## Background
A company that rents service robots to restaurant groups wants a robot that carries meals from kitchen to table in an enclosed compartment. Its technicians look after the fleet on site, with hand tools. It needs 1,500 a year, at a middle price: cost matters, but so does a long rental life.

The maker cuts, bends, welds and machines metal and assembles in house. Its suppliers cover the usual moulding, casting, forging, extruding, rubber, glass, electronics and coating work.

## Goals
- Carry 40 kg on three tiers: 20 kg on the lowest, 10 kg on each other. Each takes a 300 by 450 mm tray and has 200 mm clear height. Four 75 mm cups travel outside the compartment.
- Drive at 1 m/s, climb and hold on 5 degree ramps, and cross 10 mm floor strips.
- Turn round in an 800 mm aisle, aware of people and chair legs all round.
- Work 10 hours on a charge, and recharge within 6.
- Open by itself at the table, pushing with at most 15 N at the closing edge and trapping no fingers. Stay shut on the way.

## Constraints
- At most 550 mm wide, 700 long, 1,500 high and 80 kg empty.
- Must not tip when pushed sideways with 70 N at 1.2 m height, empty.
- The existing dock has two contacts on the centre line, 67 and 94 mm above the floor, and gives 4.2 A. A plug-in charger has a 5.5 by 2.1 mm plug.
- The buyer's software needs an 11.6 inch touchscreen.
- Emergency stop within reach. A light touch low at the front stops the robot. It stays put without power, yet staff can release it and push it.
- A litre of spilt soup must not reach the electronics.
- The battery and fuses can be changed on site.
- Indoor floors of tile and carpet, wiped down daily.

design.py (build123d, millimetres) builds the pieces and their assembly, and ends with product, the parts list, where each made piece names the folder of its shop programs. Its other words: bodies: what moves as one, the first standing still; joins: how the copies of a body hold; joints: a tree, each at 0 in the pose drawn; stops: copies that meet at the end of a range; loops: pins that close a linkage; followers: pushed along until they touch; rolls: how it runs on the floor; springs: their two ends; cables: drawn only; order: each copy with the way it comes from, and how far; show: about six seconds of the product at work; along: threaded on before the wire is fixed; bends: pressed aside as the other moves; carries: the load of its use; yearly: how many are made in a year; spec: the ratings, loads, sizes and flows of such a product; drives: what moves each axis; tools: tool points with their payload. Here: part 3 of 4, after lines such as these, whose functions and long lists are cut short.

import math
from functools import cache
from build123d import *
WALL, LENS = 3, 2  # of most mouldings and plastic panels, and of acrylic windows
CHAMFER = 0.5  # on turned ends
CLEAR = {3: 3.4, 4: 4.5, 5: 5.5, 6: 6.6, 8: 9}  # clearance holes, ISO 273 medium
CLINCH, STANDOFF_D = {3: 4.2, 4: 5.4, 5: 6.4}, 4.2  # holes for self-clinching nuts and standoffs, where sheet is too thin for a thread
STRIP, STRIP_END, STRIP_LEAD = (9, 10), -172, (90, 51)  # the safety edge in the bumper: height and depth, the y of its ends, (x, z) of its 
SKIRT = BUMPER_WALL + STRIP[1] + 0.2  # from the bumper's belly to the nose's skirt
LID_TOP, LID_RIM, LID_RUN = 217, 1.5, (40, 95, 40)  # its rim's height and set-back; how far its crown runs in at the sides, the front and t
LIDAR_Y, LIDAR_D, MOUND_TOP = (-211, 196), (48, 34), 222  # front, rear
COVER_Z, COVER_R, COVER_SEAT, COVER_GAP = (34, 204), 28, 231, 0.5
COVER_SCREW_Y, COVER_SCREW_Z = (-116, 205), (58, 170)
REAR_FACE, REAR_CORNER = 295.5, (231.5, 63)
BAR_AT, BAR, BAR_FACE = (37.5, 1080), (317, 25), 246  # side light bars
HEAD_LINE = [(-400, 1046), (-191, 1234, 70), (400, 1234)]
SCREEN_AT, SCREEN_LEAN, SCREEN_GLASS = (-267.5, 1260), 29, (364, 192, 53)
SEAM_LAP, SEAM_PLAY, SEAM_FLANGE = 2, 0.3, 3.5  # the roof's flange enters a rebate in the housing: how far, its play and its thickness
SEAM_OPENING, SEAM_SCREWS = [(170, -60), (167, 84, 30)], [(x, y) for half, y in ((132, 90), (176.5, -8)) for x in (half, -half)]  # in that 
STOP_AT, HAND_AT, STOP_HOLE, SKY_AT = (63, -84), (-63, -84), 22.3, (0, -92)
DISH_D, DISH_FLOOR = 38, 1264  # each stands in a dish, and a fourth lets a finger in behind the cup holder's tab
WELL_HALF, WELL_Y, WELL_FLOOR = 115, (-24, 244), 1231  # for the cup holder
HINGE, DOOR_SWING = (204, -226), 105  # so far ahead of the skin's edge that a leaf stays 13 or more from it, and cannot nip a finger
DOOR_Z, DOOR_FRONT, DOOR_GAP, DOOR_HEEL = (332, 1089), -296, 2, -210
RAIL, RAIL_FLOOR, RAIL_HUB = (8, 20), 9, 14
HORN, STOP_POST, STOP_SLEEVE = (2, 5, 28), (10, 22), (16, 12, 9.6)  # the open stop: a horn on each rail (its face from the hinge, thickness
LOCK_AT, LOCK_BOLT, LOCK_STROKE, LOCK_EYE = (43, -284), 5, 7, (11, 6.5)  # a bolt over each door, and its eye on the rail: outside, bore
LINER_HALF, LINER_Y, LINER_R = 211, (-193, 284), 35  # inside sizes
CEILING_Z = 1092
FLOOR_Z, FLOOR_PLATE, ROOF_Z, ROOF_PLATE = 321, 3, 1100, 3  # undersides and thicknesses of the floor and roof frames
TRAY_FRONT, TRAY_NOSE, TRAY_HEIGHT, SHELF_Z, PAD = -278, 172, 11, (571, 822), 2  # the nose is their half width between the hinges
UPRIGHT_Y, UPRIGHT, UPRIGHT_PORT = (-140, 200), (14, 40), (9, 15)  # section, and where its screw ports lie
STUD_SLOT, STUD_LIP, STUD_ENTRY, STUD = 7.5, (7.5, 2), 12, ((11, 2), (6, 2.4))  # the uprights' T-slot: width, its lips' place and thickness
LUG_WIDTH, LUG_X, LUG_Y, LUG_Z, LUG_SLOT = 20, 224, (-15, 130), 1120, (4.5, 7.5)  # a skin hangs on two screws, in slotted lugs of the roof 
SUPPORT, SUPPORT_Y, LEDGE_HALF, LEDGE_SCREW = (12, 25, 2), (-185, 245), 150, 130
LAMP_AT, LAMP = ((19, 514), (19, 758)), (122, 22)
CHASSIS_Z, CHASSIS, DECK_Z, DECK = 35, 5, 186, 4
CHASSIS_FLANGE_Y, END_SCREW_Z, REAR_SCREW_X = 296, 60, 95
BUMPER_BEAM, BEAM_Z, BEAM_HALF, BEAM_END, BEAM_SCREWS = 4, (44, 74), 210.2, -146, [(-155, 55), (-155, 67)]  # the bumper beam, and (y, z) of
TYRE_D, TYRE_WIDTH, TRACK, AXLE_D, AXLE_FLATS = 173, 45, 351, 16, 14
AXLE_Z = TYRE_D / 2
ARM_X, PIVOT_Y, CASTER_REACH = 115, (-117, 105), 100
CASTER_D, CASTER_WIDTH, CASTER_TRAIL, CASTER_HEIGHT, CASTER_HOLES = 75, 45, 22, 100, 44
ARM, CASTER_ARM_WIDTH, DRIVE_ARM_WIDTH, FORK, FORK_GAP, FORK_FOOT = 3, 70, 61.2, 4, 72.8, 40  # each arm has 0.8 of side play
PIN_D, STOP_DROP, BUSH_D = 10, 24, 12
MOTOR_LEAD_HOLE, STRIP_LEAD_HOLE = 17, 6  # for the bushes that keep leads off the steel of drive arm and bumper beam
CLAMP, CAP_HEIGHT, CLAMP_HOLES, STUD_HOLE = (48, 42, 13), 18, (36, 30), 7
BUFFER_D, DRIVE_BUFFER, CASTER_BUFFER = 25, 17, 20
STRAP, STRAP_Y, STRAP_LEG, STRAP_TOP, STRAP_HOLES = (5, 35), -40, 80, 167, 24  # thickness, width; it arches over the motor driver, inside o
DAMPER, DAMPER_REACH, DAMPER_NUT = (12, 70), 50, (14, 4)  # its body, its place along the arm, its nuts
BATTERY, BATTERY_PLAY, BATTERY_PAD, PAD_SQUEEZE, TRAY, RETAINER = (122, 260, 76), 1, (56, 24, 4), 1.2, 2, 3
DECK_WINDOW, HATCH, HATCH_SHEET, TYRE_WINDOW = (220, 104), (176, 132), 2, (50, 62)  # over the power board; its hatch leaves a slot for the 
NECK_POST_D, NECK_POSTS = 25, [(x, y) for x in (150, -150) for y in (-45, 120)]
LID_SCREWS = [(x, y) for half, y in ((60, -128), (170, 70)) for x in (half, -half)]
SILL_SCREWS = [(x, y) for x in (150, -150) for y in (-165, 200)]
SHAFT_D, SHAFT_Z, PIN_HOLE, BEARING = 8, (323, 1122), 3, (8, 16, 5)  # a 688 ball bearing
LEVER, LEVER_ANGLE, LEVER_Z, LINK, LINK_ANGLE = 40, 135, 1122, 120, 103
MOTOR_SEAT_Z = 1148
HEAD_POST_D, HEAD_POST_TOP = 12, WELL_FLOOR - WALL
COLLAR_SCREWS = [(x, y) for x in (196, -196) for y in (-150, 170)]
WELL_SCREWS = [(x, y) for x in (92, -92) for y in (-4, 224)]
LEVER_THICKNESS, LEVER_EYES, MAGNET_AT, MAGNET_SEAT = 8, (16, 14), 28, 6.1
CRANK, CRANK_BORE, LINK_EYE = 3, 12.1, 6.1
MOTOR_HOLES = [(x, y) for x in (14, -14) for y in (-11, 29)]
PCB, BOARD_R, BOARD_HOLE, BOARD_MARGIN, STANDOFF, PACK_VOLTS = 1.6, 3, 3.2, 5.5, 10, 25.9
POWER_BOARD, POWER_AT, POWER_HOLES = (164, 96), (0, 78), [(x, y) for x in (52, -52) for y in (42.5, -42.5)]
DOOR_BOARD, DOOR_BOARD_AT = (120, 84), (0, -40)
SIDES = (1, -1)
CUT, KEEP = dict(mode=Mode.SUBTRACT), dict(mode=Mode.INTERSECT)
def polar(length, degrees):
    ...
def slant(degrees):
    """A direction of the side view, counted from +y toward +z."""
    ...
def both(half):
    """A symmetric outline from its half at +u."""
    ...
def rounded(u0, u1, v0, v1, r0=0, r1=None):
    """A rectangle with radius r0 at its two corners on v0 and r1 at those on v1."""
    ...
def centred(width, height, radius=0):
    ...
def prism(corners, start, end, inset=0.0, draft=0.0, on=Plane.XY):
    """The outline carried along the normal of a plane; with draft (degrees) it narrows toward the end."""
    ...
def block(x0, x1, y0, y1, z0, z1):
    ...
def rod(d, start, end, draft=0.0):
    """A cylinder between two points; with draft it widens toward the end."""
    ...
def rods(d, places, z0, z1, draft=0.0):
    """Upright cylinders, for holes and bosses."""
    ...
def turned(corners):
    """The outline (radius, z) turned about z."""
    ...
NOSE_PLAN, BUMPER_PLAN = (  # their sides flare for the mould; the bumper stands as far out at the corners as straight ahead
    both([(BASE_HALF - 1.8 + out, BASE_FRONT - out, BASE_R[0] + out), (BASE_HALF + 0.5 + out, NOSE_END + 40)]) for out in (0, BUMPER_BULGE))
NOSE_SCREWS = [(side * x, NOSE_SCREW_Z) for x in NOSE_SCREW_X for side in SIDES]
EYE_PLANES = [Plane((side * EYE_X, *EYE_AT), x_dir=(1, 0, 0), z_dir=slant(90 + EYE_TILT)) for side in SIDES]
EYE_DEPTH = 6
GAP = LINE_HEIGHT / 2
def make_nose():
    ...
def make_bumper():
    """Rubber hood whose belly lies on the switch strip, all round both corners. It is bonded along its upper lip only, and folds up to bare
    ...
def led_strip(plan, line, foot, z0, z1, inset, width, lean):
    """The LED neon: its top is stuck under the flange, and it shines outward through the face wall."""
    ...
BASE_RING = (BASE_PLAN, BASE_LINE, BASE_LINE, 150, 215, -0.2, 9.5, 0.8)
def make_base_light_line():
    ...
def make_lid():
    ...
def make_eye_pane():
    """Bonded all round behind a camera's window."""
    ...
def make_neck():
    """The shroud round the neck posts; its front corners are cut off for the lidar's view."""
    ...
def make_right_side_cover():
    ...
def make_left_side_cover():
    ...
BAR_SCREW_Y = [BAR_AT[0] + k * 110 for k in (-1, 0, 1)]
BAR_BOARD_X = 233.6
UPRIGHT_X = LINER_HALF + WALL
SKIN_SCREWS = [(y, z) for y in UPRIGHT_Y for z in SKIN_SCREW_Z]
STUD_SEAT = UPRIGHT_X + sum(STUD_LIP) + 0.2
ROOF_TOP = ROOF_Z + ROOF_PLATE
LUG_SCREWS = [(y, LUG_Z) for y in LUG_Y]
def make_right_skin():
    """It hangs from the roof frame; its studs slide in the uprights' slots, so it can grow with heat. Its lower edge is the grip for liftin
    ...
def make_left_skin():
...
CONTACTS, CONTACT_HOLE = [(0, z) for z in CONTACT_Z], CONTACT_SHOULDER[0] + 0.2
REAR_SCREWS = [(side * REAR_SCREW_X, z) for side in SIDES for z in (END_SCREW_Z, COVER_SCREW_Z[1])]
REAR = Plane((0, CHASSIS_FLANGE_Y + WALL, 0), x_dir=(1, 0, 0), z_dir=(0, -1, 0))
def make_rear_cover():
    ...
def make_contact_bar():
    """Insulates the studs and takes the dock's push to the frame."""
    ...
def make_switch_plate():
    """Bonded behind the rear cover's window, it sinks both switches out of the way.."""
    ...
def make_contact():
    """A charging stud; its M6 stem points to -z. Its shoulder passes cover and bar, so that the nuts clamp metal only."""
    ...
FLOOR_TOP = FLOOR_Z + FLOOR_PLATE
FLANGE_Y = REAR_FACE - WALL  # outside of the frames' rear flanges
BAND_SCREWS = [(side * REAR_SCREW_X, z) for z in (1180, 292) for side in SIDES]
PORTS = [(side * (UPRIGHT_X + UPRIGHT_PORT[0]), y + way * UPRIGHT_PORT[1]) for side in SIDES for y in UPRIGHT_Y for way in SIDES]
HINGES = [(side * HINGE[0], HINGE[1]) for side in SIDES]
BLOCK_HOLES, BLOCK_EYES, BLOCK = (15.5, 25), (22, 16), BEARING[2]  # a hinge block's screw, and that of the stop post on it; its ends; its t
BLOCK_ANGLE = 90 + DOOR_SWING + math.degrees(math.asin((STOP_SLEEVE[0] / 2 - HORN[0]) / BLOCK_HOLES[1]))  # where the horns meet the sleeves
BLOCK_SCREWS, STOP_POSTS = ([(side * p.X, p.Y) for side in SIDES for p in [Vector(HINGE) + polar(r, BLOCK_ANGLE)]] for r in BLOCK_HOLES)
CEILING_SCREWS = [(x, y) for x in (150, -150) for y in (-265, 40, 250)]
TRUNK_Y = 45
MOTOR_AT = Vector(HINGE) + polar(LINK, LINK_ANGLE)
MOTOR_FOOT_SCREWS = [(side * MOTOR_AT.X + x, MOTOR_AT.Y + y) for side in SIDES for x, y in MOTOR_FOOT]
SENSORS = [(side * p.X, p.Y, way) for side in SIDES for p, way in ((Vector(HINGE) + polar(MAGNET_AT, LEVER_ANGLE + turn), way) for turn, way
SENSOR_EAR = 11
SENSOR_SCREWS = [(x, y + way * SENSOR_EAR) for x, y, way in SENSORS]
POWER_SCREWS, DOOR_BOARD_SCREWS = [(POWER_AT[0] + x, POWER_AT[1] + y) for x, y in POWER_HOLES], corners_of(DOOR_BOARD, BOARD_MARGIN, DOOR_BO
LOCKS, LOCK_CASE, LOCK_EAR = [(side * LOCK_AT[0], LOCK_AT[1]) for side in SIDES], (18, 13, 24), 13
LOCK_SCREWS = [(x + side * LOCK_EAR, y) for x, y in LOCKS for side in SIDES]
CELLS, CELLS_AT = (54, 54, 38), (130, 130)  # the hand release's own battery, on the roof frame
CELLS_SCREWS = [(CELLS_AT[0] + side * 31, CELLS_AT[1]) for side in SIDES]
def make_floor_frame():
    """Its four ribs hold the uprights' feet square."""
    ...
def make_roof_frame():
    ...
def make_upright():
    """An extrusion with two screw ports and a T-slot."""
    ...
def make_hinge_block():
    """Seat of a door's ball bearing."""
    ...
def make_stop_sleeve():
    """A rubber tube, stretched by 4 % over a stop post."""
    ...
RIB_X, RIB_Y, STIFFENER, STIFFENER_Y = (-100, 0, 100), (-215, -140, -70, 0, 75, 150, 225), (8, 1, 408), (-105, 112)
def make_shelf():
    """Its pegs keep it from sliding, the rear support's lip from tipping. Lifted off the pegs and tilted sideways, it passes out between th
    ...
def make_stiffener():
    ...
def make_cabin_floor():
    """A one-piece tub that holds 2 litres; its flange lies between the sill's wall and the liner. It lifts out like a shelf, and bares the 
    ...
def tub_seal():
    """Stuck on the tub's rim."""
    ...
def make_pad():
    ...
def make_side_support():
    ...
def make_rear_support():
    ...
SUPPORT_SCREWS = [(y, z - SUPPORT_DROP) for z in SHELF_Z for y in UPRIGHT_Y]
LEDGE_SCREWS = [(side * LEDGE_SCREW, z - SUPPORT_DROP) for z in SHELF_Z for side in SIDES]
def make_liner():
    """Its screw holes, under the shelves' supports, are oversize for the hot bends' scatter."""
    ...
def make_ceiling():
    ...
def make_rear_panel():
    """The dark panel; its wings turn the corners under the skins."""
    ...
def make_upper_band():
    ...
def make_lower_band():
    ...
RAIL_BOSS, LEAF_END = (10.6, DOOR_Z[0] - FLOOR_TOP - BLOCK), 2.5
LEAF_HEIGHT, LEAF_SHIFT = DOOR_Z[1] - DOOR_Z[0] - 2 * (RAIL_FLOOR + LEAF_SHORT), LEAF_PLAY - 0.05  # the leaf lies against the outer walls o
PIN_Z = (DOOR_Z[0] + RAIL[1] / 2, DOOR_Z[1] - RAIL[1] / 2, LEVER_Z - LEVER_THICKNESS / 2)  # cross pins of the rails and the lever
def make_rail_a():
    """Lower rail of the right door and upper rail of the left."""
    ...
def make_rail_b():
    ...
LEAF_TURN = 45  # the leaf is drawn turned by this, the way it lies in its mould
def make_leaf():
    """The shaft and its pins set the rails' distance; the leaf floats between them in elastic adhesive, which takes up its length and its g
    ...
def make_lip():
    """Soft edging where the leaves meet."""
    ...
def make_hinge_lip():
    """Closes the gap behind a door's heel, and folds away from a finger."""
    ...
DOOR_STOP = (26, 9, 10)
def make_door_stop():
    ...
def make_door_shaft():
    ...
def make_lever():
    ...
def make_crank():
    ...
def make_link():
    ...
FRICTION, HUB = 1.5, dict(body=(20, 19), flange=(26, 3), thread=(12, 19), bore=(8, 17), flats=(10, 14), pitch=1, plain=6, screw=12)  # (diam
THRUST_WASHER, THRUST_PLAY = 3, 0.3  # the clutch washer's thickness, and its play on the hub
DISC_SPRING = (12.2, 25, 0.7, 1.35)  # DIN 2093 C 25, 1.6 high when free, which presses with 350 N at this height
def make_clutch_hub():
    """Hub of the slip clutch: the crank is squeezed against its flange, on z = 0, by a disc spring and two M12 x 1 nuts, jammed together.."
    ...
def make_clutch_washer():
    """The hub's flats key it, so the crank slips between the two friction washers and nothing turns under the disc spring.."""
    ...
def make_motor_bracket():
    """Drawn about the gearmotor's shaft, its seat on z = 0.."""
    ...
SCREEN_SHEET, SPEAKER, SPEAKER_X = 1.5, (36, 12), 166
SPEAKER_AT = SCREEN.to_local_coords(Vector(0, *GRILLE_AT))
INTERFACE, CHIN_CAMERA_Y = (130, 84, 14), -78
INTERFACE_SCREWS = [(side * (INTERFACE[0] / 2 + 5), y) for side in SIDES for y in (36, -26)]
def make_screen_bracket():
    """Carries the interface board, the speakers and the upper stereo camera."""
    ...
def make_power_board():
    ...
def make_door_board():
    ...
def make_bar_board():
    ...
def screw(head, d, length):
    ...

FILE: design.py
# Heads that bear on plastic are flanged (ISO 7380-2), and take 0.6 N m (M4) or 1.2 N m (M5), about 14 MPa. A dry nylon patch locks them, since thread locker cracks ABS.
FLANGED = {"Nose screw": (4, 12), "Rear screw": (4, 8), "Lid screw": (4, 35), "Cover screw": (4, 8), "Sill screw": (4, 8), "Ceiling screw": (4, 16), "Band screw": (4, 12), "Head screw": (5, 12)}


def flanged(name):
    return screw("flanged", *FLANGED[name])


@cache
def ring(bore, outside, thickness):
    with BuildPart() as piece:
        add(turned(rounded(bore / 2, outside / 2, 0, thickness)))
    return piece.part


@cache
def nut(d, flats, height):
    with BuildPart() as piece:
        with BuildSketch():
            RegularPolygon(flats / 2, 6, major_radius=False)
            Circle(d / 2, **CUT)
        extrude(amount=height)
    return piece.part


@cache
def stepped(*steps):
    """A round part from (diameter, from z, to z)."""
    with BuildPart() as piece:
        add([rod(d, (0, 0, z0), (0, 0, z1)) for d, z0, z1 in steps])
    return piece.part


def e_clip():
    with BuildPart() as clip:
        add(ring(8, 16, 1))
        add(prism([(3.3, -3.3), (9, -4.5), (9, 4.5), (3.3, 3.3), (0, 3.3), (0, -3.3)], 0, 1), **CUT)
    return clip.part


def bush(bore, outside, flange):
    with BuildPart() as piece:
        add(stepped((outside, -3, 0), (flange, 0, 1)))
        Hole(bore / 2)
    return piece.part


@cache
def clinch_nut(d):
    """Its body stands on z = 0."""
    across, high = {3: (6.3, 1.5), 4: (7.9, 2), 5: (8.7, 2)}[d]
    with BuildPart() as piece:
        add(stepped((CLINCH[d], -0.9, 0), (across, 0, high)))
        Hole(d / 2)
    return piece.part


LOCK_NUT = (12, 22, 4)  # KM1


def lock_nut():
    with BuildPart() as piece:
        add(ring(*LOCK_NUT))
        with PolarLocations(LOCK_NUT[1] / 2, 4):
            Box(4, 3, 2 * LOCK_NUT[2], **CUT)
    return piece.part

def switch_strip():
    """A D-section safety edge, stuck to the nose's skirt in front of the beam and right round both corners."""
    (height, depth), z = STRIP, STRIP_LEAD[1]
    with BuildPart() as edge:
        add(prism(BUMPER_PLAN, z - height / 2, z + height / 2, SKIRT - depth + 0.1) & block(-300, 300, -400, STRIP_END, 0, 100))
        fillet([e for e in edge.edges().filter_by(Plane.XY) if e.center().Y < STRIP_END - 1], height / 2 - 0.2)
        add(prism(BUMPER_PLAN, 0, 100, SKIRT), **CUT)
    return edge.part


def buffer(height):
    """A conical rubber buffer, on its stud; its foot centres the spring."""
    with BuildPart() as piece:
        add(turned([(0, -6), (3, -6), (3, 0), (BUFFER_D / 2, 0), (BUFFER_D / 2, 3), (0.25 * BUFFER_D, height, 4), (0, height)]))
    return piece.part


DAMPER_TOP = DECK_TOP + DAMPER_NUT[1] + 1
PLUNGER = DAMPER_TOP - DAMPER[1] - CASTER_HEIGHT - ARM  # what stands out of the damper at ride height


def damper_body():
    """Hangs from z = 0."""
    with BuildPart() as body:
        add(stepped((DAMPER[0], -DAMPER[1], 0)))
        add(rods(3.05, [(0, 0)], -DAMPER[1], 20 - DAMPER[1]), **CUT)
    return body.part


def damper_plunger():
    """Its spring keeps its round cap, on z = 0, on the arm."""
    with BuildPart() as plunger:
        add(turned([(0, 0), (4, 0, 3.5), (4, 8), (1.5, 8), (1.5, PLUNGER + 12), (0, PLUNGER + 12)]))
    return plunger.part


def disc_spring():
    bore, outside, thickness, height = DISC_SPRING
    with BuildPart() as disc:
        add(turned([(bore / 2, 0), (outside / 2, height - thickness), (outside / 2, height), (bore / 2, thickness)]))
    return disc.part


def ring_lug():
    """Its barrel points to +x."""
    with BuildPart() as lug:
        add([ring(6.4, 11, 0.8), block(4, 9, -2, 2, 0, 0.8), rod(4, (8, 0, 2), (16, 0, 2))])
    return lug.part


def lock_case():
    """A push solenoid; its bolt leaves z = 0 downward."""
    with BuildPart() as case:
        add(unit(LOCK_CASE, [(side * LOCK_EAR, 0) for side in SIDES], CLEAR[3], 3))
        add(rods(LOCK_BOLT + 0.05, [(0, 0)], 0, LOCK_CASE[2] - 2), **CUT)
    return case.part


def lock_bolt():
    """Drawn back, its tapered tip on z = 0."""
    with BuildPart() as bolt:
        add(turned([(0, 0), (LOCK_BOLT / 2 - 1, 0), (LOCK_BOLT / 2, 1.5), (LOCK_BOLT / 2, 33), (0, 33)]))
    return bolt.part


def skin_stud():
    """A shoulder screw whose head slides in an upright's T-slot; its shoulder stands on z = 0."""
    (head, high), (shoulder, length) = STUD
    with BuildPart() as stud:
        add(turned([(0, -9.5), (0.5, -9.5), (2.1, -6), (2.1, 0), (shoulder / 2, 0), (shoulder / 2, length), (head / 2 - CHAMFER, length), (head / 2, length + CHAMFER), (head / 2, length + high), (0, length + high)]))
        with BuildSketch(Plane.XY.offset(length + high)):
            RegularPolygon(1.5, 6, major_radius=False)
        extrude(amount=-high, **CUT)
    return stud.part


def unit(size, ears=(), hole=0.0, ear=2):
    """A cased module that stands on z = 0, on a base plate that takes its screws."""
    with BuildPart() as case:
        with BuildSketch():
            RectangleRounded(*size[:2], min(3, min(size[:2]) / 4))
        extrude(amount=size[2])
        if ears:
            with BuildSketch():
                RectangleRounded(*(max(2 * max(abs(e[k]) for e in ears) + 2.4 * hole, size[k]) for k in (0, 1)), 2)
                with Locations(*ears):
                    Circle(hole / 2, **CUT)
            extrude(amount=ear)
    return case.part


HUB_INSIDE = (TRACK - TYRE_WIDTH) / 2 - ARM_X  # from the arm's middle to the wheel


def hub_stator():
    """Fixed part of a hub motor, along +z from the middle of its clamp."""
    with BuildPart() as stator:
        add(stepped((AXLE_D, -CLAMP[0] / 2, HUB_INSIDE + 40), (25, HUB_INSIDE - 4, HUB_INSIDE + 12), (124, HUB_INSIDE + 9, HUB_INSIDE + 35)))
        add([block(-9, 9, side * AXLE_FLATS / 2, side * 9, -CLAMP[0] / 2, CLAMP[0] / 2 + 1) for side in SIDES], **CUT)
    return stator.part


def hub_wheel():
    """Its rotor, with the tyre."""
    r, w = TYRE_D / 2, TYRE_WIDTH
    with BuildPart() as wheel:
        add(turned([(0, w - 1), (68, w - 1), (70, w - 3), (72, w), (r, w, 9), (r, 0, 9), (72, 0), (70, 3), (68, 1), (12.55, 1), (12.55, 8.9), (62.4, 8.9), (62.4, 35.1), (8.05, 35.1), (8.05, 40.5), (0, 40.5)]))
    return wheel.part


def caster_plate():
    with BuildPart() as plate:
        add([prism(centred(58, 58, 5), -4, 0), stepped((46, -9, -4), (10, -15.1, -9), (15, -17, -15.1))])
        add(rods(CLEAR[5], corners_of((CASTER_HOLES, CASTER_HOLES), 0), -4, 0) + rods(10, [(0, 0)], -4, 0), **CUT)
    return plate.part


CASTER_AXLE = (0, CASTER_TRAIL, CASTER_D / 2 - CASTER_HEIGHT)


def caster_fork():
    with BuildPart() as fork:
        add([stepped((46, -15, -9.05), (30, -22, -15)), prism([(-12, -20), (15, -20), (CASTER_TRAIL + 14, CASTER_AXLE[2] - 10, 9), (CASTER_TRAIL - 9, CASTER_AXLE[2] - 10, 9)], -2.9, 2.9, on=Plane.YZ)])
        add([stepped((10.1, -16, -9), (15.5, -17.5, -15)), *side_holes(8.1, [CASTER_AXLE[1:]], -5, 5)], **CUT)
    return fork.part


def caster_wheels():
    """Twin wheels on one axle, along z."""
    r, w = CASTER_D / 2, CASTER_WIDTH / 2
    with BuildPart() as twins:
        add([turned([(0, side * 3), (r, side * 3, 5), (r, side * w, 8), (0, side * w)]) for side in SIDES] + [rod(8, (0, 0, -3), (0, 0, 3))])
        with BuildSketch(Plane.XY.offset(w - 4), Plane.XY.offset(-w)):
            with PolarLocations(18, 5):
                SlotOverall(15, 9)
        extrude(amount=4, **CUT)
    return twins.part


def lidar(k):
    base, d, height = LIDAR_BASE[k], LIDAR_D[k], LIDAR_TOP[k] - DECK_TOP
    with BuildPart() as scanner:
        add(unit((base, base, 15), [(side * (base / 2 + 5), 0) for side in SIDES], CLEAR[3], 3))
        add(turned([(0, 15), (d / 2, 15), (d / 2, MOUND_TOP - DECK_TOP), (d / 2 - 2.5, height, 2), (0, height)]))
    return scanner.part


def stereo_camera():
    with BuildPart() as camera:
        with BuildSketch():
            RectangleRounded(*CAMERA[:2], 8)
        extrude(amount=CAMERA[2])
        add(rods(3, [(side * CAMERA_HOLES / 2, 0) for side in SIDES], 0, 6) + rods(8, [(-15, 0), (0, 0), (15, 0)], CAMERA[2] - 0.6, CAMERA[2]), **CUT)
    return camera.part


def projector():
    """Stands on the sill's bosses; its lens looks through the window at the floor ahead."""
    lens, back = BEAM.origin - Vector(0, PROJECTOR_SCREWS[0][1], PROJECTOR_Z), slant(90 - BEAM_AIM)
    with BuildPart() as lamp:
        add(unit((80, 60, 30), [(x, 0) for x, y in PROJECTOR_SCREWS], CLEAR[3]))
        add(rod(18, lens + back * 10.5, lens + back * 40))
    return lamp.part


def gearmotor_case():
    """4058 worm gearbox with its 31 mm motor and encoder; the shaft leaves z = 0 downward."""
    with BuildPart() as case:
        add([prism(rounded(-20, 20, -20, 38, 4), 0, 35), rod(31, (0, 38, 18), (0, 95, 18)), rod(28, (0, 95, 18), (0, 108, 18))])
        add(rods(4, MOTOR_HOLES, 0, 8) + rods(8.05, [(0, 0)], 0, 25.1), **CUT)
    return case.part


def gearmotor_shaft():
    with BuildPart() as shaft:
        add(stepped((8, -20, 25)))
        add(block(3, 5, -4, 4, -20, -5), **CUT)
    return shaft.part


def touchscreen():
    with BuildPart() as screen:
        with BuildSketch():
            RectangleRounded(*SCREEN_GLASS)
        extrude(amount=-GLASS)
        with BuildSketch(Plane.XY.offset(-GLASS)):
            RectangleRounded(*DISPLAY[:2], 2)
        extrude(amount=-DISPLAY[2])
    return screen.part


def end_sensor():
    with BuildPart() as sensor:
        add([prism(rounded(-8, 8, -5, 5, 1), 0, 6), prism(rounded(-4, 4, 0, SENSOR_EAR + 4, 0, 3), 0, 3)])
        add(rods(CLEAR[3], [(0, SENSOR_EAR)], 0, 3), **CUT)
    return sensor.part


def stop_button():
    with BuildPart() as button:
        add(turned([(0, -26), (10, -26), (10, -16), (11, -16), (11, 0), (15, 0), (15, 3), (10, 4), (10, 9), (14.5, 9), (14.5, 24, 2.5), (0, 25)]))
    return button.part


def charger_socket():
    with BuildPart() as socket:
        add(stepped((6.5, -13, -8), (8, -8, 0), (10, 0, 2)))
        add(rods(5.7, [(0, 0)], -9, 2), **CUT)  # takes a 5.5 x 2.1 barrel plug
        add(rods(2, [(0, 0)], -9, 1))
    return socket.part


def rocker_switch():
    with BuildPart() as switch:
        add([block(-9.5, 9.5, -6.35, 6.35, -11, 0), block(-10.5, 10.5, -7.5, 7.5, 0, 2), block(-3.9, 3.9, -2.4, 2.4, -17.1, -11), prism([(-8, 2), (8, 2), (8, 5), (-8, 2.5)], -5, 5, on=Plane.XZ)])
        add(prism(both([(9.4, -8), (10.1, -3.6), (10.1, -WALL), (9.4, -WALL)]), -3, 3, on=Plane.XZ))  # its catches
    return switch.part


# ======================================================================================== where the copies stand
UP, DOWN, FRONT, BACK = (0, 0, 1), (0, 0, -1), (0, -1, 0), (0, 1, 0)


def at(point, way=UP, x=None):
    """A place whose z points that way: a screw's head, a washer's free face."""
    return Location(Plane(point, x_dir=x, z_dir=way))


def level(places, z, way=UP):
    return [at((x, y, z), way) for x, y in places]


def flanks(places, x, way=1):
    """On both sides of the robot at (y, z), facing outward, or inward if way is -1."""
    return [at((side * x, y, z), (side * way, 0, 0), (0, side, 0)) for side in SIDES for y, z in places]


def ends(places, y, way):
    return [at((x, y, z), way, (1, 0, 0)) for x, z in places]


def turn(degrees):
    return Rot(0, 0, degrees)


ARMS = [Pos(x, y, AXLE_Z) * turn(180 * (y > 0)) for x, y in PIVOTS]
DRIVE_ARMS = [Pos(side * ARM_X, PIVOT_Y[0], AXLE_Z) for side in SIDES]
AXLES = flanks([(0, AXLE_Z)], ARM_X)
SWIVELS = [Pos(x, y, CASTER_HEIGHT) * turn(180 if y > 0 else -90) for x, y in CASTERS]
PINS = [at((x, y, AXLE_Z - drop), (1, 0, 0), (0, -math.copysign(1, y), 0)) for x, y in PIVOTS for drop in (0, STOP_DROP)]
MIDDLE_Z, POWER_Z, DOOR_BOARD_Z = sum(DOOR_Z) / 2, TRAY_TOP - TRAY + STANDOFF, ROOF_Z + STANDOFF
DOORS = [Pos(x, y, 0) for x, y in HINGES]
FLIP = Rot(0, 180, 0)
MOTORS = [Pos(side * MOTOR_AT.X, MOTOR_AT.Y, 0) for side in SIDES]
LEVER_TURNS = [turn(LEVER_ANGLE), turn(180 - LEVER_ANGLE)]
LINK_PINS = [[(side * p.X, p.Y) for p in (centre + polar(LEVER, LEVER_ANGLE) for centre in (Vector(HINGE), MOTOR_AT))] for side in SIDES]
HUB_Z, CRANK_Z = LEVER_Z + FRICTION, LEVER_Z - CRANK
CLUTCH_Z = CRANK_Z - FRICTION  # under the lower friction washer
DISC_Z = CLUTCH_Z - THRUST_WASHER - DISC_SPRING[3]
CONTACT_SEAT, CONTACT_STACK = CHASSIS_FLANGE_Y - CONTACT_BAR[1], (1.6, 5.2, 0.8, 0.5)  # behind the shoulder: washer, nut, the lead's lug, wave washer, and a second nut
LOCK_TIP_Z = DOOR_Z[1] + 1.5
HEAD = SCREEN.location
SHEET_BACK = -BRACKET_DEPTH - SCREEN_SHEET
BARS = [(y, BAR_AT[1]) for y in BAR_SCREW_Y]
CASTER_SCREWS = [corner for seat in CASTERS for corner in corners_of((CASTER_HOLES, CASTER_HOLES), 0, seat)]
DATA_Y, MOTOR_LEAD_Y, TIE_Z, TIE_MOUNT = 28, -60, (420, 980), (12.5, 12.5, 3.2)

PLACES = {
    "Fork screw": level(FORK_SCREWS, CHASSIS_TOP + FORK),
    "Arm bush": [arm_ * at((side * width / 2, 0, 0), (side, 0, 0)) for arms, width in ((ARMS, CASTER_ARM_WIDTH), (DRIVE_ARMS, DRIVE_ARM_WIDTH)) for arm_ in arms for side in SIDES],
    "Pin clip": [pin * Rot(180 * (side < 0), 0, 0) * Pos(0, 0, PIN_GROOVE[2] + 0.025) for pin in PINS for side in SIDES],
    "Caster screw": level(CASTER_SCREWS, CASTER_HEIGHT - 4, DOWN),
    "Clamp screw": level(CLAMP_SCREWS, AXLE_Z - CLAMP_GAP - CAP_HEIGHT, DOWN),
    "Arm nut": level(CASTER_SCREWS + CLAMP_SCREWS, CASTER_HEIGHT + ARM),
    "Strap nut": level(STRAP_SCREWS, CASTER_HEIGHT, DOWN),
    "Strap screw": level(STRAP_SCREWS, CASTER_HEIGHT + ARM + STRAP[0]),
    "Spring post": level(SPRING_SEATS, DECK_Z),
    "Spring post screw": level(SPRING_SEATS, DECK_TOP),
    "Damper nut": level(DAMPERS, DECK_Z, DOWN) + level(DAMPERS, DECK_TOP),
    "Beam screw": flanks(BEAM_SCREWS, BEAM_HALF),
    "Motor lead bush": flanks([(0, AXLE_Z)], ARM_X - DRIVE_ARM_WIDTH / 2, -1),
    "Strip lead bush": ends([STRIP_LEAD], -CHASSIS_FLANGE_Y, BACK),
    "Stanchion screw": level(STANCHION_SCREWS, CHASSIS_Z, DOWN) + level(STANCHION_SCREWS, DECK_TOP),
    "Tray screw": level(TRAY_SCREWS, CHASSIS_TOP + TRAY),
    "Tray nut": ends(RETAINER_SCREWS, TRAY_END - TRAY, FRONT),
    "Retainer screw": ends(RETAINER_SCREWS, TRAY_END + RETAINER, BACK),
    "Driver stud": level(DRIVER_SCREWS, TRAY_TOP - TRAY),
    "Driver nut": level(DRIVER_SCREWS, TRAY_TOP + DRIVER_PLATE),
    "Module screw": level(COMPUTER_SCREWS, DECK_TOP + 2) + level(EYE_BRACKET_SCREWS, DECK_TOP + 2),
    "Hatch screw": level(HATCH_SCREWS, DECK_TOP + HATCH_SHEET),
    "Board standoff": level(POWER_SCREWS, TRAY_TOP - TRAY) + level(DOOR_BOARD_SCREWS, ROOF_Z),
    "Board screw": level(POWER_SCREWS, POWER_Z + PCB) + level(DOOR_BOARD_SCREWS, DOOR_BOARD_Z + PCB),
    "Sensor screw": level(LIDAR_SCREWS, DECK_TOP + 3) + level(SENSOR_SCREWS + LOCK_SCREWS + CELLS_SCREWS, ROOF_TOP + 3),
    "Camera screw": [eye.location * place for eye in EYE_PLANES for place in level([(side * CAMERA_HOLES / 2, 0) for side in SIDES], EYE_BACK - 2, DOWN)]
    + [HEAD * place for place in ends([(side * CAMERA_HOLES / 2, -CHIN_WINDOW_DEPTH) for side in SIDES], CHIN_CAMERA_Y + SCREEN_SHEET, BACK)],
    "Post screw": level(NECK_POSTS, DECK_Z, DOWN) + level(NECK_POSTS, FLOOR_TOP),
    "Nose screw": ends(NOSE_SCREWS, -CHASSIS_FLANGE_Y - BUMPER_BEAM - WALL, FRONT),
    "Rear screw": ends(REAR_SCREWS, CHASSIS_FLANGE_Y + WALL, BACK),
    "Lid screw": level(LID_SCREWS, LID_TOP + WALL),
    "Cover screw": flanks([(y, z) for y in COVER_SCREW_Y for z in COVER_SCREW_Z], COVER_SEAT + WALL),
    "Upright screw": level(PORTS, FLOOR_Z, DOWN) + level(PORTS, ROOF_TOP),
    "Block screw": level(BLOCK_SCREWS, FLOOR_Z, DOWN),
    "Stop post": level(STOP_POSTS, FLOOR_TOP + BLOCK) + level(STOP_POSTS, ROOF_Z, DOWN),
    "Stop post screw": level(STOP_POSTS, FLOOR_Z, DOWN) + level(STOP_POSTS, ROOF_TOP),
    "Sill screw": level(SILL_SCREWS, FLOOR_Z - WALL, DOWN),
    "Projector screw": level(PROJECTOR_SCREWS, PROJECTOR_Z + 2),
    "Support screw": flanks(SUPPORT_SCREWS, LINER_HALF - SUPPORT[2], -1),
    "Ledge screw": ends(LEDGE_SCREWS, LINER_Y[1] - SUPPORT[2], FRONT),
    "Support nut": flanks(SUPPORT_SCREWS, UPRIGHT_X + WALL) + ends(LEDGE_SCREWS, LINER_Y[1] + WALL, BACK),
    "Tie mount": flanks([(MOTOR_LEAD_Y, TRAY_TOP - 12.5)], TRAY_SIDE) + flanks([(LAMP_AT[0][0], TIE_Z[1])], UPRIGHT_X)[:1]
    + flanks([(y, z) for y in (TRUNK_Y, DATA_Y) for z in TIE_Z], UPRIGHT_X)[4:],
    "Cross pin": [door * at((0, -RAIL_HUB / 2, z), BACK) for door in DOORS for z in PIN_Z],
    "Ceiling spacer": level(CEILING_SCREWS, CEILING_Z + WALL),
    "Ceiling screw": level(CEILING_SCREWS, CEILING_Z, DOWN),
    "Ceiling nut": level(CEILING_SCREWS, ROOF_TOP),
    "Lug screw": flanks(LUG_SCREWS, LUG_X - ROOF_PLATE, -1),
    "Head post": level(COLLAR_SCREWS + WELL_SCREWS, ROOF_TOP),
    "Head screw": level(COLLAR_SCREWS, HEAD_LINE[-1][1] - GAP) + level(WELL_SCREWS, WELL_FLOOR) + level(COLLAR_SCREWS + WELL_SCREWS, ROOF_Z, DOWN),
    "Gearmotor screw": [motor * place for motor in MOTORS for place in level(MOTOR_HOLES, MOTOR_SEAT_Z - ARM, DOWN)],
    "Bracket screw": level(MOTOR_FOOT_SCREWS, ROOF_TOP + ARM),
    "Bracket nut": level(MOTOR_FOOT_SCREWS, ROOF_Z, DOWN),
    "Link screw": [place for pins in LINK_PINS for place in level(pins, LEVER_Z)],
    "Crank nut": level([pins[1] for pins in LINK_PINS], CRANK_Z, DOWN),
    "Screen screw": [HEAD * place for place in level(BRACKET_SCREWS, SHEET_BACK, DOWN)],
    "Seam screw": [HEAD * place for place in level(SEAM_SCREWS, SEAM_SEAT - SEAM_FLANGE, DOWN)],
    "Interface screw": [HEAD * place for place in level(INTERFACE_SCREWS, SHEET_BACK - 2, DOWN)],
    "Interface nut": [HEAD * place for place in level(INTERFACE_SCREWS, -BRACKET_DEPTH)],
    "Band screw": ends(BAND_SCREWS, REAR_FACE + WALL, BACK),
    "Band nut": ends(BAND_SCREWS[:2], FLANGE_Y - ROOF_PLATE, FRONT),
    "Bar screw": flanks(BARS, BAR_BOARD_X - PCB, -1),
    "Skin screw": flanks(SKIN_SCREWS, STUD_SEAT, -1),
}


def on_contacts(k):
    """The places of the k-th part on the charging studs."""
    return ends(CONTACTS, CONTACT_SEAT - sum(CONTACT_STACK[:k]), FRONT)


def placed(name, piece):
    return [place * piece for place in PLACES[name]]


def each(places, piece):
    return [place * piece for place in places]


if __name__ == "__main__":
    rail_a, rail_b, leaf, lever, camera = make_rail_a(), make_rail_b(), make_leaf(), make_lever(), stereo_camera()
    rear = CHASSIS_FLANGE_Y
    assembly = Compound(children=[
        make_chassis(),  # Chassis-1
        *each(level(PIVOTS, AXLE_Z), make_fork()),  # Fork
        *placed("Fork screw", screw("cap", 5, 10)),  # Fork screw
        *each(PINS, make_pivot_pin()),  # Pivot pin
        *placed("Pin clip", e_clip()),  # Pin clip
        *each(ARMS, make_caster_arm()),  # Caster arm
        *each(DRIVE_ARMS, make_drive_arm()),  # Drive arm
        *placed("Arm bush", bush(PIN_D + 0.02, BUSH_D + 0.04, 18)),  # Arm bush
        *placed("Motor lead bush", bush(MOTOR_LEAD_HOLE - 2, MOTOR_LEAD_HOLE + 0.1, 20)),  # Motor lead bush
        *each(level(CASTERS, CASTER_HEIGHT), caster_plate()),  # Caster plate
        *each(SWIVELS, caster_fork()),  # Caster fork
        *each([swivel * at(CASTER_AXLE, (1, 0, 0)) for swivel in SWIVELS], caster_wheels()),  # Caster wheel
        *placed("Caster screw", screw("button", 5, 10)),  # Caster screw
        *placed("Arm nut", clinch_nut(5)),  # Arm nut
        *each([Pos(x, y, AXLE_Z + CLAMP_GAP) for x, y in SPRING_SEATS[4:]], make_axle_clamp()),  # Axle clamp
        *each([Pos(x, y, AXLE_Z - CLAMP_GAP) * FLIP for x, y in SPRING_SEATS[4:]], make_axle_cap()),  # Axle cap
        *placed("Clamp screw", screw("cap", 5, 40)),  # Clamp screw
        make_strap(),  # Stabiliser strap-1
        *placed("Strap nut", clinch_nut(5)),  # Strap nut
        *placed("Strap screw", screw("button", 5, 10)),  # Strap screw
        *each(AXLES, hub_stator()),  # Hub motor stator
        *each([axle * Pos(0, 0, HUB_INSIDE) for axle in AXLES], hub_wheel()),  # Hub motor wheel
        *each(level(CASTERS, CASTER_HEIGHT + ARM), buffer(CASTER_BUFFER)),  # Buffer
        *each(level(SPRING_SEATS[4:], CASTER_HEIGHT + ARM), buffer(DRIVE_BUFFER)),  # Drive buffer
        *placed("Spring post", make_spring_post()),  # Spring post
        *placed("Spring post screw", screw("button", 6, 16)),  # Spring post screw
        *each(level(DAMPERS, DAMPER_TOP), damper_body()),  # Damper
        *each(level(DAMPERS, CASTER_HEIGHT + ARM), damper_plunger()),  # Damper plunger
        *placed("Damper nut", nut(DAMPER[0], *DAMPER_NUT)),  # Damper nut
        *each(level(CASTERS, CASTER_HEIGHT + ARM), make_caster_spring()),  # Caster spring
        *each(level(SPRING_SEATS[4:], CASTER_HEIGHT + ARM), make_drive_spring()),  # Drive spring
        *each([Pos(side * COVER_SEAT, y, CHASSIS_TOP) * turn(180 * (side < 0)) for side in SIDES for y in COVER_SCREW_Y], make_stanchion()),  # Stanchion
        *placed("Stanchion screw", screw("button", 5, 10)),  # Stanchion screw
        *each(ends([(0, PAD_Z)], -TRAY_END, BACK) + ends([(0, PAD_Z)], TRAY_END, FRONT), make_battery_pad()),  # Battery pad
        Pos(0, 0, CHASSIS_TOP) * unit(BATTERY),  # Battery-1
        at((0, TRAY_END + RETAINER, 0), FRONT, (1, 0, 0)) * make_retainer(),  # Battery retainer-1
        *placed("Retainer screw", screw("button", 5, 8)),  # Retainer screw
        make_tray(),  # Electronics tray-1
        *placed("Tray screw", screw("button", 5, 8)),  # Tray screw
        *placed("Tray nut", clinch_nut(5)),  # Tray nut
        *placed("Driver stud", stepped((4, 0, 12))),  # Driver stud
        *placed("Driver nut", nut(4, 7, 5)),  # Driver nut
        *placed("Tie mount", unit(TIE_MOUNT)),  # Tie mount
        Pos(0, DRIVER_Y, TRAY_TOP) * unit((DRIVER[0], DRIVER[1] - 20, DRIVER[2]), [(x, y - DRIVER_Y) for x, y in DRIVER_SCREWS], CLEAR[4], DRIVER_PLATE),  # Motor driver-1
        Pos(*POWER_AT, POWER_Z) * make_power_board(),  # Power board-1
        *placed("Board standoff", ring(3, STANDOFF_D, STANDOFF)),  # Board standoff
        *placed("Board screw", screw("button", 3, 6)),  # Board screw
        make_deck(),  # Deck-1

        *each(LONG_RIBS, make_frame_rib()),  # Frame rib
        CROSS_RIB_AT * make_cross_rib(),  # Cross rib-1
        Pos(0, 0, DECK_TOP) * make_hatch(),  # Deck hatch-1
        *placed("Hatch screw", screw("button", 4, 6)),  # Hatch screw
        Pos(0, COMPUTER_Y, DECK_TOP) * unit(COMPUTER, [(x, y - COMPUTER_Y) for x, y in COMPUTER_SCREWS], CLEAR[4]),  # Navigation computer-1
        *placed("Module screw", screw("button", 4, 6)),  # Module screw
        Pos(0, LIDAR_Y[0], DECK_TOP) * lidar(0),  # Front lidar-1
        Pos(0, LIDAR_Y[1], DECK_TOP) * lidar(1),  # Rear lidar-1
        *placed("Sensor screw", screw("button", 3, 8)),  # Sensor screw
        make_eye_bracket(),  # Camera bracket-1
        *each([eye.offset(EYE_BACK).location for eye in EYE_PLANES] + [HEAD * at((0, CHIN_CAMERA_Y, -CHIN_WINDOW_DEPTH), FRONT, (1, 0, 0))], camera),  # Stereo camera
        *placed("Camera screw", screw("button", 3, 6)),  # Camera screw
        *each(level(NECK_POSTS, DECK_TOP), make_neck_post()),  # Neck post
        *placed("Post screw", screw("button", 8, 16)),  # Post screw
        make_bumper_beam(),  # Bumper beam-1
        *placed("Beam screw", screw("button", 5, 10)),  # Beam screw
        *placed("Strip lead bush", bush(STRIP_LEAD_HOLE - 2, STRIP_LEAD_HOLE + 0.1, 9)),  # Strip lead bush
        make_nose(),  # Nose-1
        *placed("Nose screw", flanged("Nose screw")),  # Nose screw
        switch_strip(),  # Switch strip-1
        make_bumper(),  # Bumper-1
        REAR.location * make_rear_cover(),  # Rear cover-1
        *placed("Rear screw", flanged("Rear screw")),  # Rear screw
        Pos(0, rear, 0) * make_contact_bar(),  # Contact bar-1
        *each(ends(CONTACTS, rear + WALL, BACK), make_contact()),  # Charging contact
        *each(on_contacts(0), ring(6.4, 12, CONTACT_STACK[0])),  # Contact washer
        *each(on_contacts(1) + on_contacts(4), nut(6, 10, CONTACT_STACK[1])),  # Contact nut
        *each(on_contacts(2), ring_lug()),  # Contact lug
        *each(on_contacts(3), ring(6.4, 12, CONTACT_STACK[3])),  # Wave washer
        ends([JACK_AT], rear + WALL, BACK)[0] * charger_socket(),  # Charger socket-1
        ends([JACK_AT], rear, FRONT)[0] * nut(8, 13, 4),  # Socket nut-1
        ends([SWITCHES_AT], rear, FRONT)[0] * make_switch_plate(),  # Switch plate-1
        ends([SWITCH_AT], rear, BACK)[0] * rocker_switch(),  # Main switch-1
        ends([RELEASE_AT], rear, BACK)[0] * rocker_switch(),  # Brake release-1
        make_base_light_line(),  # Base light line-1
        led_strip(*BASE_RING),  # Base LED strip-1
        make_lid(),  # Base lid-1
        *each([eye.offset(-EYE_DEPTH - LENS).location for eye in EYE_PLANES], make_eye_pane()),  # Camera pane
        make_neck(),  # Neck shroud-1
        *placed("Lid screw", flanged("Lid screw")),  # Lid screw
        make_right_side_cover(),  # Right side cover-1
        make_left_side_cover(),  # Left side cover-1
        *placed("Cover screw", flanged("Cover screw")),  # Cover screw
        make_floor_frame(),  # Floor frame-1
        *each(FLOOR_RIBS, make_floor_rib()),  # Floor rib
        *each([Pos(side * UPRIGHT_X, y, FLOOR_TOP) * turn(180 * (side < 0)) for side in SIDES for y in UPRIGHT_Y], make_upright()),  # Upright
        *placed("Upright screw", screw("button", 5, 12)),  # Upright screw
        *each([door * Pos(0, 0, FLOOR_TOP) * turn(angle) for door, angle in zip(DOORS, (BLOCK_ANGLE, 180 - BLOCK_ANGLE))], make_hinge_block()),  # Hinge block
        *placed("Block screw", screw("button", 4, 8)),  # Block screw
        *placed("Stop post", ring(5, *STOP_POST)),  # Stop post
        *placed("Stop post screw", screw("button", 5, 16)),  # Stop post screw
        *each([post * Pos(0, 0, STOP_POST[1] - STOP_SLEEVE[1]) for post in PLACES["Stop post"]], make_stop_sleeve()),  # Stop sleeve
        *each(level(HINGES, FLOOR_TOP), ring(11, *BEARING[1:])),  # Bearing outer ring
        *each(level(HINGES, FLOOR_TOP), ring(BEARING[0], 10.6, BEARING[2])),  # Bearing inner ring
        make_sill(),  # Sill-1
        *placed("Sill screw", flanged("Sill screw")),  # Sill screw
        BEAM.offset(WALL).location * make_beam_window(),  # Projector window-1
        Pos(0, PROJECTOR_SCREWS[0][1], PROJECTOR_Z) * projector(),  # Projector-1
        *placed("Projector screw", screw("pan", 2.9, 9.5)),  # Projector screw
        Pos(0, 0, FLOOR_TOP) * make_cabin_floor(),  # Cabin floor-1
        tub_seal(),  # Tub seal-1
        make_liner(),  # Liner-1
        *each([Pos(side * (LINER_HALF + WALL / 2), LINER_Y[0], MIDDLE_Z) * Rot(0, 180 * (side < 0), 0) for side in SIDES], make_hinge_lip()),  # Hinge lip
        *each([Pos(side * LINER_HALF, sum(UPRIGHT_Y) / 2, z) * turn(90 * side) * FLIP for side in SIDES for z in SHELF_Z], make_side_support()),  # Side support
        *each([Pos(0, LINER_Y[1], z) * turn(180) * FLIP for z in SHELF_Z], make_rear_support()),  # Rear support
        *placed("Support screw", screw("button", 4, 12)),  # Support screw
        *placed("Ledge screw", screw("button", 4, 10)),  # Ledge screw
        *placed("Support nut", nut(4, 7, 3.2)),  # Support nut
        *each(flanks(LAMP_AT, LINER_HALF, -1)[:2], unit((*LAMP, 4))),  # Cabin lamp
        *each([Pos(0, 0, z) for z in SHELF_Z], make_shelf()),  # Shelf
        *each([Pos(0, y, z + STIFFENER[0] / 2) for z in SHELF_Z for y in STIFFENER_Y], make_stiffener()),  # Shelf stiffener
        *each([Pos(0, 0, z + TRAY_HEIGHT) for z in (*SHELF_Z, FLOOR_TOP + WALL)], make_pad()),  # Shelf pad
        *each([Pos(0, DOOR_FRONT + RAIL[0] + DOOR_STOP[1] / 2, z) for z in (FLOOR_TOP + WALL, CEILING_Z - DOOR_STOP[2])], make_door_stop()),  # Door stop
        *each([DOORS[0] * Pos(0, 0, MIDDLE_Z) * turn(LEAF_TURN), DOORS[1] * Pos(0, 0, MIDDLE_Z) * FLIP * turn(LEAF_TURN)], leaf),  # Door leaf
        *each([DOORS[0] * Pos(0, 0, DOOR_Z[0]), DOORS[1] * Pos(0, 0, DOOR_Z[1]) * FLIP], rail_a),  # Door rail A
        *each([DOORS[0] * Pos(0, 0, DOOR_Z[1]) * FLIP, DOORS[1] * Pos(0, 0, DOOR_Z[0])], rail_b),  # Door rail B
        *each([Pos(side * (DOOR_GAP / 2 + LEAF_END), DOOR_FRONT + RAIL[0] / 2 - LEAF_SHIFT, MIDDLE_Z) * turn(180 * (side < 0)) for side in SIDES], make_lip()),  # Door lip
        *each(level(HINGES, SHAFT_Z[0]), make_door_shaft()),  # Door shaft
        *placed("Cross pin", stepped((PIN_HOLE, 0, RAIL_HUB))),  # Cross pin
        make_roof_frame(),  # Roof frame-1
        Pos(0, 0, CEILING_Z) * make_ceiling(),  # Ceiling-1
        *placed("Ceiling spacer", ring(4.3, 10, ROOF_Z - CEILING_Z - WALL)),  # Ceiling spacer
        *placed("Ceiling screw", flanged("Ceiling screw")),  # Ceiling screw
        *placed("Ceiling nut", clinch_nut(4)),  # Ceiling nut
        *each(level(HINGES, ROOF_TOP), bush(SHAFT_D + 0.06, SHAFT_D + 2, 15)),  # Door bush
        *each([DOORS[0] * Pos(0, 0, PIN_Z[2]) * LEVER_TURNS[0], DOORS[1] * Pos(0, 0, PIN_Z[2]) * LEVER_TURNS[1] * Rot(180, 0, 0)], lever),  # Door lever
        *each([door * way * Pos(MAGNET_AT, 0, LEVER_Z - LEVER_THICKNESS) for door, way in zip(DOORS, LEVER_TURNS)], stepped((6, 0, 3))),  # Magnet
        *each([Pos(x, y, ROOF_TOP) * turn(180 * (way < 0)) for x, y, way in SENSORS], end_sensor()),  # End sensor
        *each([motor * Pos(0, 0, MOTOR_SEAT_Z) for motor in MOTORS], make_motor_bracket()),  # Motor bracket
        *placed("Bracket screw", screw("button", 5, 8)),  # Bracket screw
        *placed("Bracket nut", clinch_nut(5)),  # Bracket nut
        *each([motor * Pos(0, 0, MOTOR_SEAT_Z) for motor in MOTORS], gearmotor_case()),  # Gearmotor
        *each([motor * Pos(0, 0, MOTOR_SEAT_Z) * turn(-90) for motor in MOTORS], gearmotor_shaft()),  # Gearmotor shaft
        *placed("Gearmotor screw", screw("button", 4, 8)),  # Gearmotor screw
        *each([motor * Pos(0, 0, HUB_Z) * turn(-90) for motor in MOTORS], make_clutch_hub()),  # Clutch hub
        *each([motor * at((0, -9, HUB_Z + HUB["screw"]), FRONT) for motor in MOTORS], stepped((4, -6, 0))),  # Set screw
        *each([motor * Pos(0, 0, z) for motor in MOTORS for z in (LEVER_Z, CLUTCH_Z)], ring(12.2, 26, FRICTION)),  # Friction washer
        *each([motor * Pos(0, 0, CRANK_Z + CRANK / 2) * way for motor, way in zip(MOTORS, LEVER_TURNS)], make_crank()),  # Crank
        *each([motor * Pos(0, 0, CLUTCH_Z - THRUST_WASHER) * turn(-90) for motor in MOTORS], make_clutch_washer()),  # Clutch washer
        *each([motor * Pos(0, 0, DISC_Z) for motor in MOTORS], disc_spring()),  # Disc spring
        *each([motor * Pos(0, 0, DISC_Z - k * LOCK_NUT[2]) for motor in MOTORS for k in (1, 2)], lock_nut()),  # Clutch nut
        *each([Pos(*pins[0], LEVER_Z + 2) * turn(angle) for pins, angle in zip(LINK_PINS, (LINK_ANGLE, 180 - LINK_ANGLE))], make_link()),  # Link
        *placed("Link screw", stepped((5, -6, 0), (6, 0, 4), (10, 4, 8.5))),  # Link screw
        *placed("Crank nut", nut(5, 8, 2.5)),  # Crank nut
        *each(level(LOCKS, ROOF_TOP), lock_case()),  # Door lock
        *each(level(LOCKS, LOCK_TIP_Z), lock_bolt()),  # Lock bolt
        Pos(*CELLS_AT, ROOF_TOP) * unit(CELLS, [(x - CELLS_AT[0], 0) for x, y in CELLS_SCREWS], CLEAR[3], 3),  # Release battery-1
        Pos(*DOOR_BOARD_AT, DOOR_BOARD_Z) * make_door_board(),  # Door board-1
        *placed("Head post", make_head_post()),  # Head post
        make_collar(),  # Collar-1
        *placed("Head screw", flanged("Head screw")),  # Head screw
        make_head_light_line(),  # Head light line-1
        led_strip(*HEAD_RING),  # Head LED strip-1
        make_roof(),  # Roof shell-1
        HEAD * make_screen_housing(),  # Screen housing-1
        HEAD * touchscreen(),  # Touchscreen-1
        HEAD * make_screen_bracket(),  # Screen bracket-1
        *placed("Screen screw", screw("pan", 2.9, 9.5)),  # Screen screw
        *placed("Seam screw", screw("pan", 2.9, 9.5)),  # Seam screw
        HEAD * at((0, 5, SHEET_BACK), DOWN, (1, 0, 0)) * unit(INTERFACE, [(x, y - 5) for x, y in INTERFACE_SCREWS], CLEAR[3]),  # Interface computer-1
        *placed("Interface screw", screw("button", 3, 6)),  # Interface screw
        *placed("Interface nut", clinch_nut(3)),  # Interface nut
        *each([HEAD * place for place in flanks([(SPEAKER_AT.Y, SPEAKER_AT.Z)], SPEAKER_X)], stepped((26, 0, 7), (SPEAKER[0], 7, SPEAKER[1]))),  # Speaker
        *each(level([(40, 110), (-40, 110)], HEAD_POST_TOP, DOWN), unit((14, 80, 1.5))),  # Antenna
        Pos(*STOP_AT, DISH_FLOOR) * stop_button(),  # Stop button-1
        Pos(*HAND_AT, DISH_FLOOR) * stepped((20, -26, -16), (22, -16, 0), (30, 0, 3), (20, 3, 5)),  # Hand release-1
        *each(level([STOP_AT, HAND_AT], DISH_FLOOR - WALL, DOWN), nut(22, 27, 5)),  # Stop button nut
        Pos(*SKY_AT, DISH_FLOOR) * stepped((27, -30, -12), (30, -12, 0), (37, 0, 1.5)),  # Ceiling camera-1
        at((*SKY_AT, DISH_FLOOR - WALL), DOWN) * nut(30, 36, 5),  # Ceiling camera nut-1
        make_cup_holder(),  # Cup holder-1
        make_rear_panel(),  # Rear panel-1
        at((0, REAR_FACE + WALL, 0), FRONT, (1, 0, 0)) * make_upper_band(),  # Upper rear band-1
        at((0, REAR_FACE + WALL, 0), FRONT, (1, 0, 0)) * make_lower_band(),  # Lower rear band-1
        *placed("Band screw", flanged("Band screw")),  # Band screw
        *placed("Band nut", clinch_nut(4)),  # Band nut
        make_right_skin(),  # Right skin-1
        make_left_skin(),  # Left skin-1
        *placed("Skin screw", skin_stud()),  # Skin screw
        *placed("Lug screw", screw("pan", 4.2, 13)),  # Lug screw
        *each(flanks([BAR_AT], BAR_FACE - LENS), make_bar_lens()),  # Light bar lens
        *each(flanks([BAR_AT], BAR_BOARD_X - PCB), make_bar_board()),  # Light bar board
        *placed("Bar screw", screw("pan", 2.9, 9.5)),  # Bar screw
    ])


# ======================================================================================== the product
BLACK, WHITE, CYAN, DARK = "#242526 plastic", "#f1f2f5 plastic", "#35d6e6 plastic", "#3a3b3d plastic"
STEEL, PLATE, ALU, BAR_ALU, PAINT = "mild steel S235", "structural steel S355", "aluminium 5052-H32", "aluminium 6061-T6", "black paint"
MADE = {
    "Chassis": (STEEL, PAINT), "Deck": (PLATE, PAINT), "Stanchion": (STEEL, "zinc steel"), "Fork": (STEEL, "zinc steel"), "Caster arm": (STEEL, "zinc steel"), "Drive arm": (STEEL, "zinc steel"),
    "Pivot pin": ("stainless steel 303", "stainless steel"), "Axle clamp": (BAR_ALU, "aluminium"), "Caster spring": ("spring steel", "blackened steel"), "Drive spring": ("spring steel", "blackened steel"),
    "Neck post": (BAR_ALU, "aluminium"), "Electronics tray": (ALU, "aluminium"), "Battery pad": ("foam", "black foam"), "Camera bracket": (ALU, "aluminium"),
    "Nose": ("ABS", BLACK), "Bumper": ("rubber EPDM", "#2b2b2c rubber"), "Base lid": ("ABS", BLACK), "Neck shroud": ("ABS", BLACK), "Base light line": ("acrylic", CYAN),
    "Right side cover": ("ABS", WHITE), "Left side cover": ("ABS", WHITE), "Rear cover": ("ABS", WHITE), "Charging contact": ("brass C360", "nickel"),
    "Floor frame": (PLATE, PAINT), "Roof frame": (ALU, "aluminium"), "Upright": ("aluminium 6063-T6", "aluminium"), "Hinge block": (BAR_ALU, "aluminium"),
    "Sill": ("ABS", BLACK), "Projector window": ("acrylic", "clear"), "Cabin floor": ("ABS", DARK), "Liner": ("ABS", DARK), "Ceiling": ("ABS", DARK),
    "Side support": ("aluminium 6063-T6", "dark grey paint"), "Rear support": ("aluminium 6063-T6", "dark grey paint"),
    "Shelf": ("ABS", DARK), "Shelf stiffener": ("stainless steel 304", "stainless steel"), "Shelf pad": ("silicone", "#303133 rubber"),
    "Door leaf": ("PC", "#2a2a2c clear"), "Door rail A": ("aluminium A380", "#47484b paint"), "Door rail B": ("aluminium A380", "#47484b paint"), "Door lip": ("rubber EPDM", "#3a3b3d rubber"),
    "Door stop": ("rubber EPDM", "grey rubber"), "Door shaft": ("stainless steel 303", "stainless steel"), "Door lever": (BAR_ALU, "aluminium"), "Crank": ("stainless steel 304", "stainless steel"),
    "Link": ("stainless steel 304", "stainless steel"), "Clutch hub": ("brass C360", "brass"), "Motor bracket": (STEEL, "zinc steel"),
    "Collar": ("ABS", BLACK), "Head light line": ("acrylic", CYAN), "Roof shell": ("ABS", BLACK), "Screen housing": ("ABS", BLACK), "Screen bracket": (ALU, "aluminium"), "Cup holder": ("silicone", "#2b2b2c rubber"),
    "Rear panel": ("ABS", BLACK), "Upper rear band": ("ABS", WHITE), "Lower rear band": ("ABS", WHITE), "Right skin": ("ABS", WHITE), "Left skin": ("ABS", WHITE), "Light bar lens": ("acrylic", "#10161a plastic"),
    "Power board": ("FR4", "green plastic"), "Door board": ("FR4", "green plastic"), "Light bar board": ("FR4", "white plastic"),
    "Head post": (BAR_ALU, "aluminium"), "Switch plate": ("ABS", WHITE), "Spring post": (BAR_ALU, "aluminium"), "Bumper beam": (STEEL, PAINT), "Battery retainer": (ALU, "aluminium"),
    "Frame rib": (STEEL, PAINT), "Cross rib": (STEEL, PAINT), "Floor rib": (STEEL, PAINT), "Deck hatch": (ALU, "aluminium"), "Stabiliser strap": (PLATE, "zinc steel"), "Contact bar": ("acetal (POM)", BLACK),
    "Camera pane": ("acrylic", "#10161a clear"), "Hinge lip": ("rubber EPDM", "#2b2b2c rubber"), "Stop sleeve": ("rubber EPDM", "grey rubber"), "Clutch washer": ("stainless steel 304", "stainless steel"),
    "Axle cap": (BAR_ALU, "aluminium"),
}
STANDARD = {  # screws that clamp metal on metal, and only those, go in with medium-strength thread locker
    "ISO4762 M5x10": ["Fork screw"], "ISO4762 M5x40": ["Clamp screw"], "ISO7380 M8x16": ["Post screw"], "ISO7380 M6x16": ["Spring post screw"],
    "ISO7380 M5x8": ["Bracket screw", "Tray screw", "Retainer screw"], "ISO7380 M5x10": ["Stanchion screw", "Caster screw", "Beam screw", "Strap screw"], "ISO7380 M5x12": ["Upright screw"], "ISO7380 M5x16": ["Stop post screw"],
    "ISO7380 M4x6": ["Module screw", "Hatch screw"], "ISO7380 M4x8": ["Gearmotor screw", "Block screw"], "ISO7380 M4x10": ["Ledge screw"], "ISO7380 M4x12": ["Support screw"],
    "ISO7380 M3x6": ["Board screw", "Camera screw", "Interface screw"], "ISO7380 M3x8": ["Sensor screw"],
    "TAPPING 2.9x9.5": ["Projector screw", "Screen screw", "Seam screw", "Bar screw"], "TAPPING 4.2x13": ["Lug screw"], "ISO4026 M4x6": ["Set screw"],
    "CLINCH M5": ["Arm nut", "Strap nut", "Tray nut", "Bracket nut"], "CLINCH M4": ["Ceiling nut", "Band nut"], "CLINCH M3": ["Interface nut"], "STUD M4x12": ["Driver stud"], "STANDOFF M3x10": ["Board standoff"],
    "ISO4032 M4": ["Support nut"], "ISO10511 M4": ["Driver nut"], "ISO4035 M5": ["Crank nut"], "ISO4032 M6": ["Contact nut"], "ISO4035 M8x1": ["Socket nut"], "ISO7089 M6": ["Contact washer"],
    "DIN137 M6": ["Wave washer"], "DIN6799 8": ["Pin clip"], "BEARING 688": ["Bearing outer ring", "Bearing inner ring"], "MAGNET 6x3": ["Magnet"], "JACK 5.5x2.1": ["Charger socket"],
}
PITCH = {3: 0.5, 4: 0.7, 5: 0.8, 6: 1, 8: 1.25}


def thread(d, pitch, z0, z1, places=((0, 0),), male=False):
    return [{"male": male, "d": d, "pitch": pitch, "from": [x, y, z0], "to": [x, y, z1]} for x, y in places]


def bought(name, material, finish, grams, threads=()):
    return {"bought": name, "material": material, "finish": finish, "grams": grams, **({"threads": threads} if threads else {})}


HUB_MOTOR = "servo hub motor 6.5 inch 24 V 6 A, 6 N m, 4096-count encoder, spring-applied brake 6 N m 24 V 0.3 A, 173 mm tyre"
SHOCK_ABSORBER = "hydraulic plunger damper M12 x 1, 12 mm stroke, 3 N s/mm, spring return"
SOLENOID = "push solenoid bolt 5 mm, 7 mm stroke, 12 V 0.3 A, spring return"
CASTER = "twin-wheel swivel castor 75 mm, 60 kg, polyurethane treads"
GEARMOTOR = "DC worm gear motor 4058, 24 V 0.6 A, 200:1, 3 N m, with Hall encoder"
UNITS = {
    "Hub motor stator": bought(HUB_MOTOR, "steel", "steel", 2300), "Hub motor wheel": bought(HUB_MOTOR, "aluminium", "black rubber", 1850),
    "Caster plate": bought(CASTER, "steel", "zinc steel", 190),
    "Caster fork": bought(CASTER, "steel", PAINT, 150), "Caster wheel": bought(CASTER, "PA6", BLACK, 190),
    "Arm bush": bought("flanged polymer plain bush 10 x 12 x 4", "acetal (POM)", "grey plastic", 0.5), "Door bush": bought("flanged polymer plain bush 8 x 10 x 4", "acetal (POM)", "grey plastic", 0.3),
    **{name: bought(f"conical rubber buffer {BUFFER_D} x {height} with M6 stud, 1000 N at 8 mm", "rubber", "black rubber", 13, thread(6, 1, 0, -6, male=True)) for name, height in (("Buffer", CASTER_BUFFER), ("Drive buffer", DRIVE_BUFFER))},
    "Damper": bought(SHOCK_ABSORBER, "steel", "blackened steel", 38, thread(DAMPER[0], 1, 0, -DAMPER[1], male=True)), "Damper plunger": bought(SHOCK_ABSORBER, "steel", "steel", 3),
    "Damper nut": bought("thin nut M12 x 1, 14 across flats", "steel", "blackened steel", 2, thread(DAMPER[0], 1, 0, DAMPER_NUT[1])),
    **{name: bought(f"flanged button screw ISO 7380-2 M{d} x {length} with nylon patch", "steel", "zinc steel" if name == "Cover screw" else "blackened steel", round(d * d * (length + 8) / 180, 1), thread(d, PITCH[d], 0, -length, male=True))
       for name, (d, length) in FLANGED.items()},
    "Skin screw": bought("keyhole shoulder screw for plastics 4.2 x 9.5, head 11", "steel", "zinc steel", 2.6, thread(4.2, -1.4, 0, -9.5, male=True)),
    "Stop post": bought(f"round spacer {STOP_POST[0]} x {STOP_POST[1]}, tapped through M5", "steel", "zinc steel", 10, thread(5, PITCH[5], 0, STOP_POST[1])),
    "Door lock": bought(SOLENOID, "steel", "zinc steel", 32), "Lock bolt": bought(SOLENOID, "brass", "brass", 5),
    "Tub seal": bought("self-adhesive EPDM lip seal 6 x 2, food grade, 1.3 m", "rubber EPDM", "#3a3b3d rubber", 16),
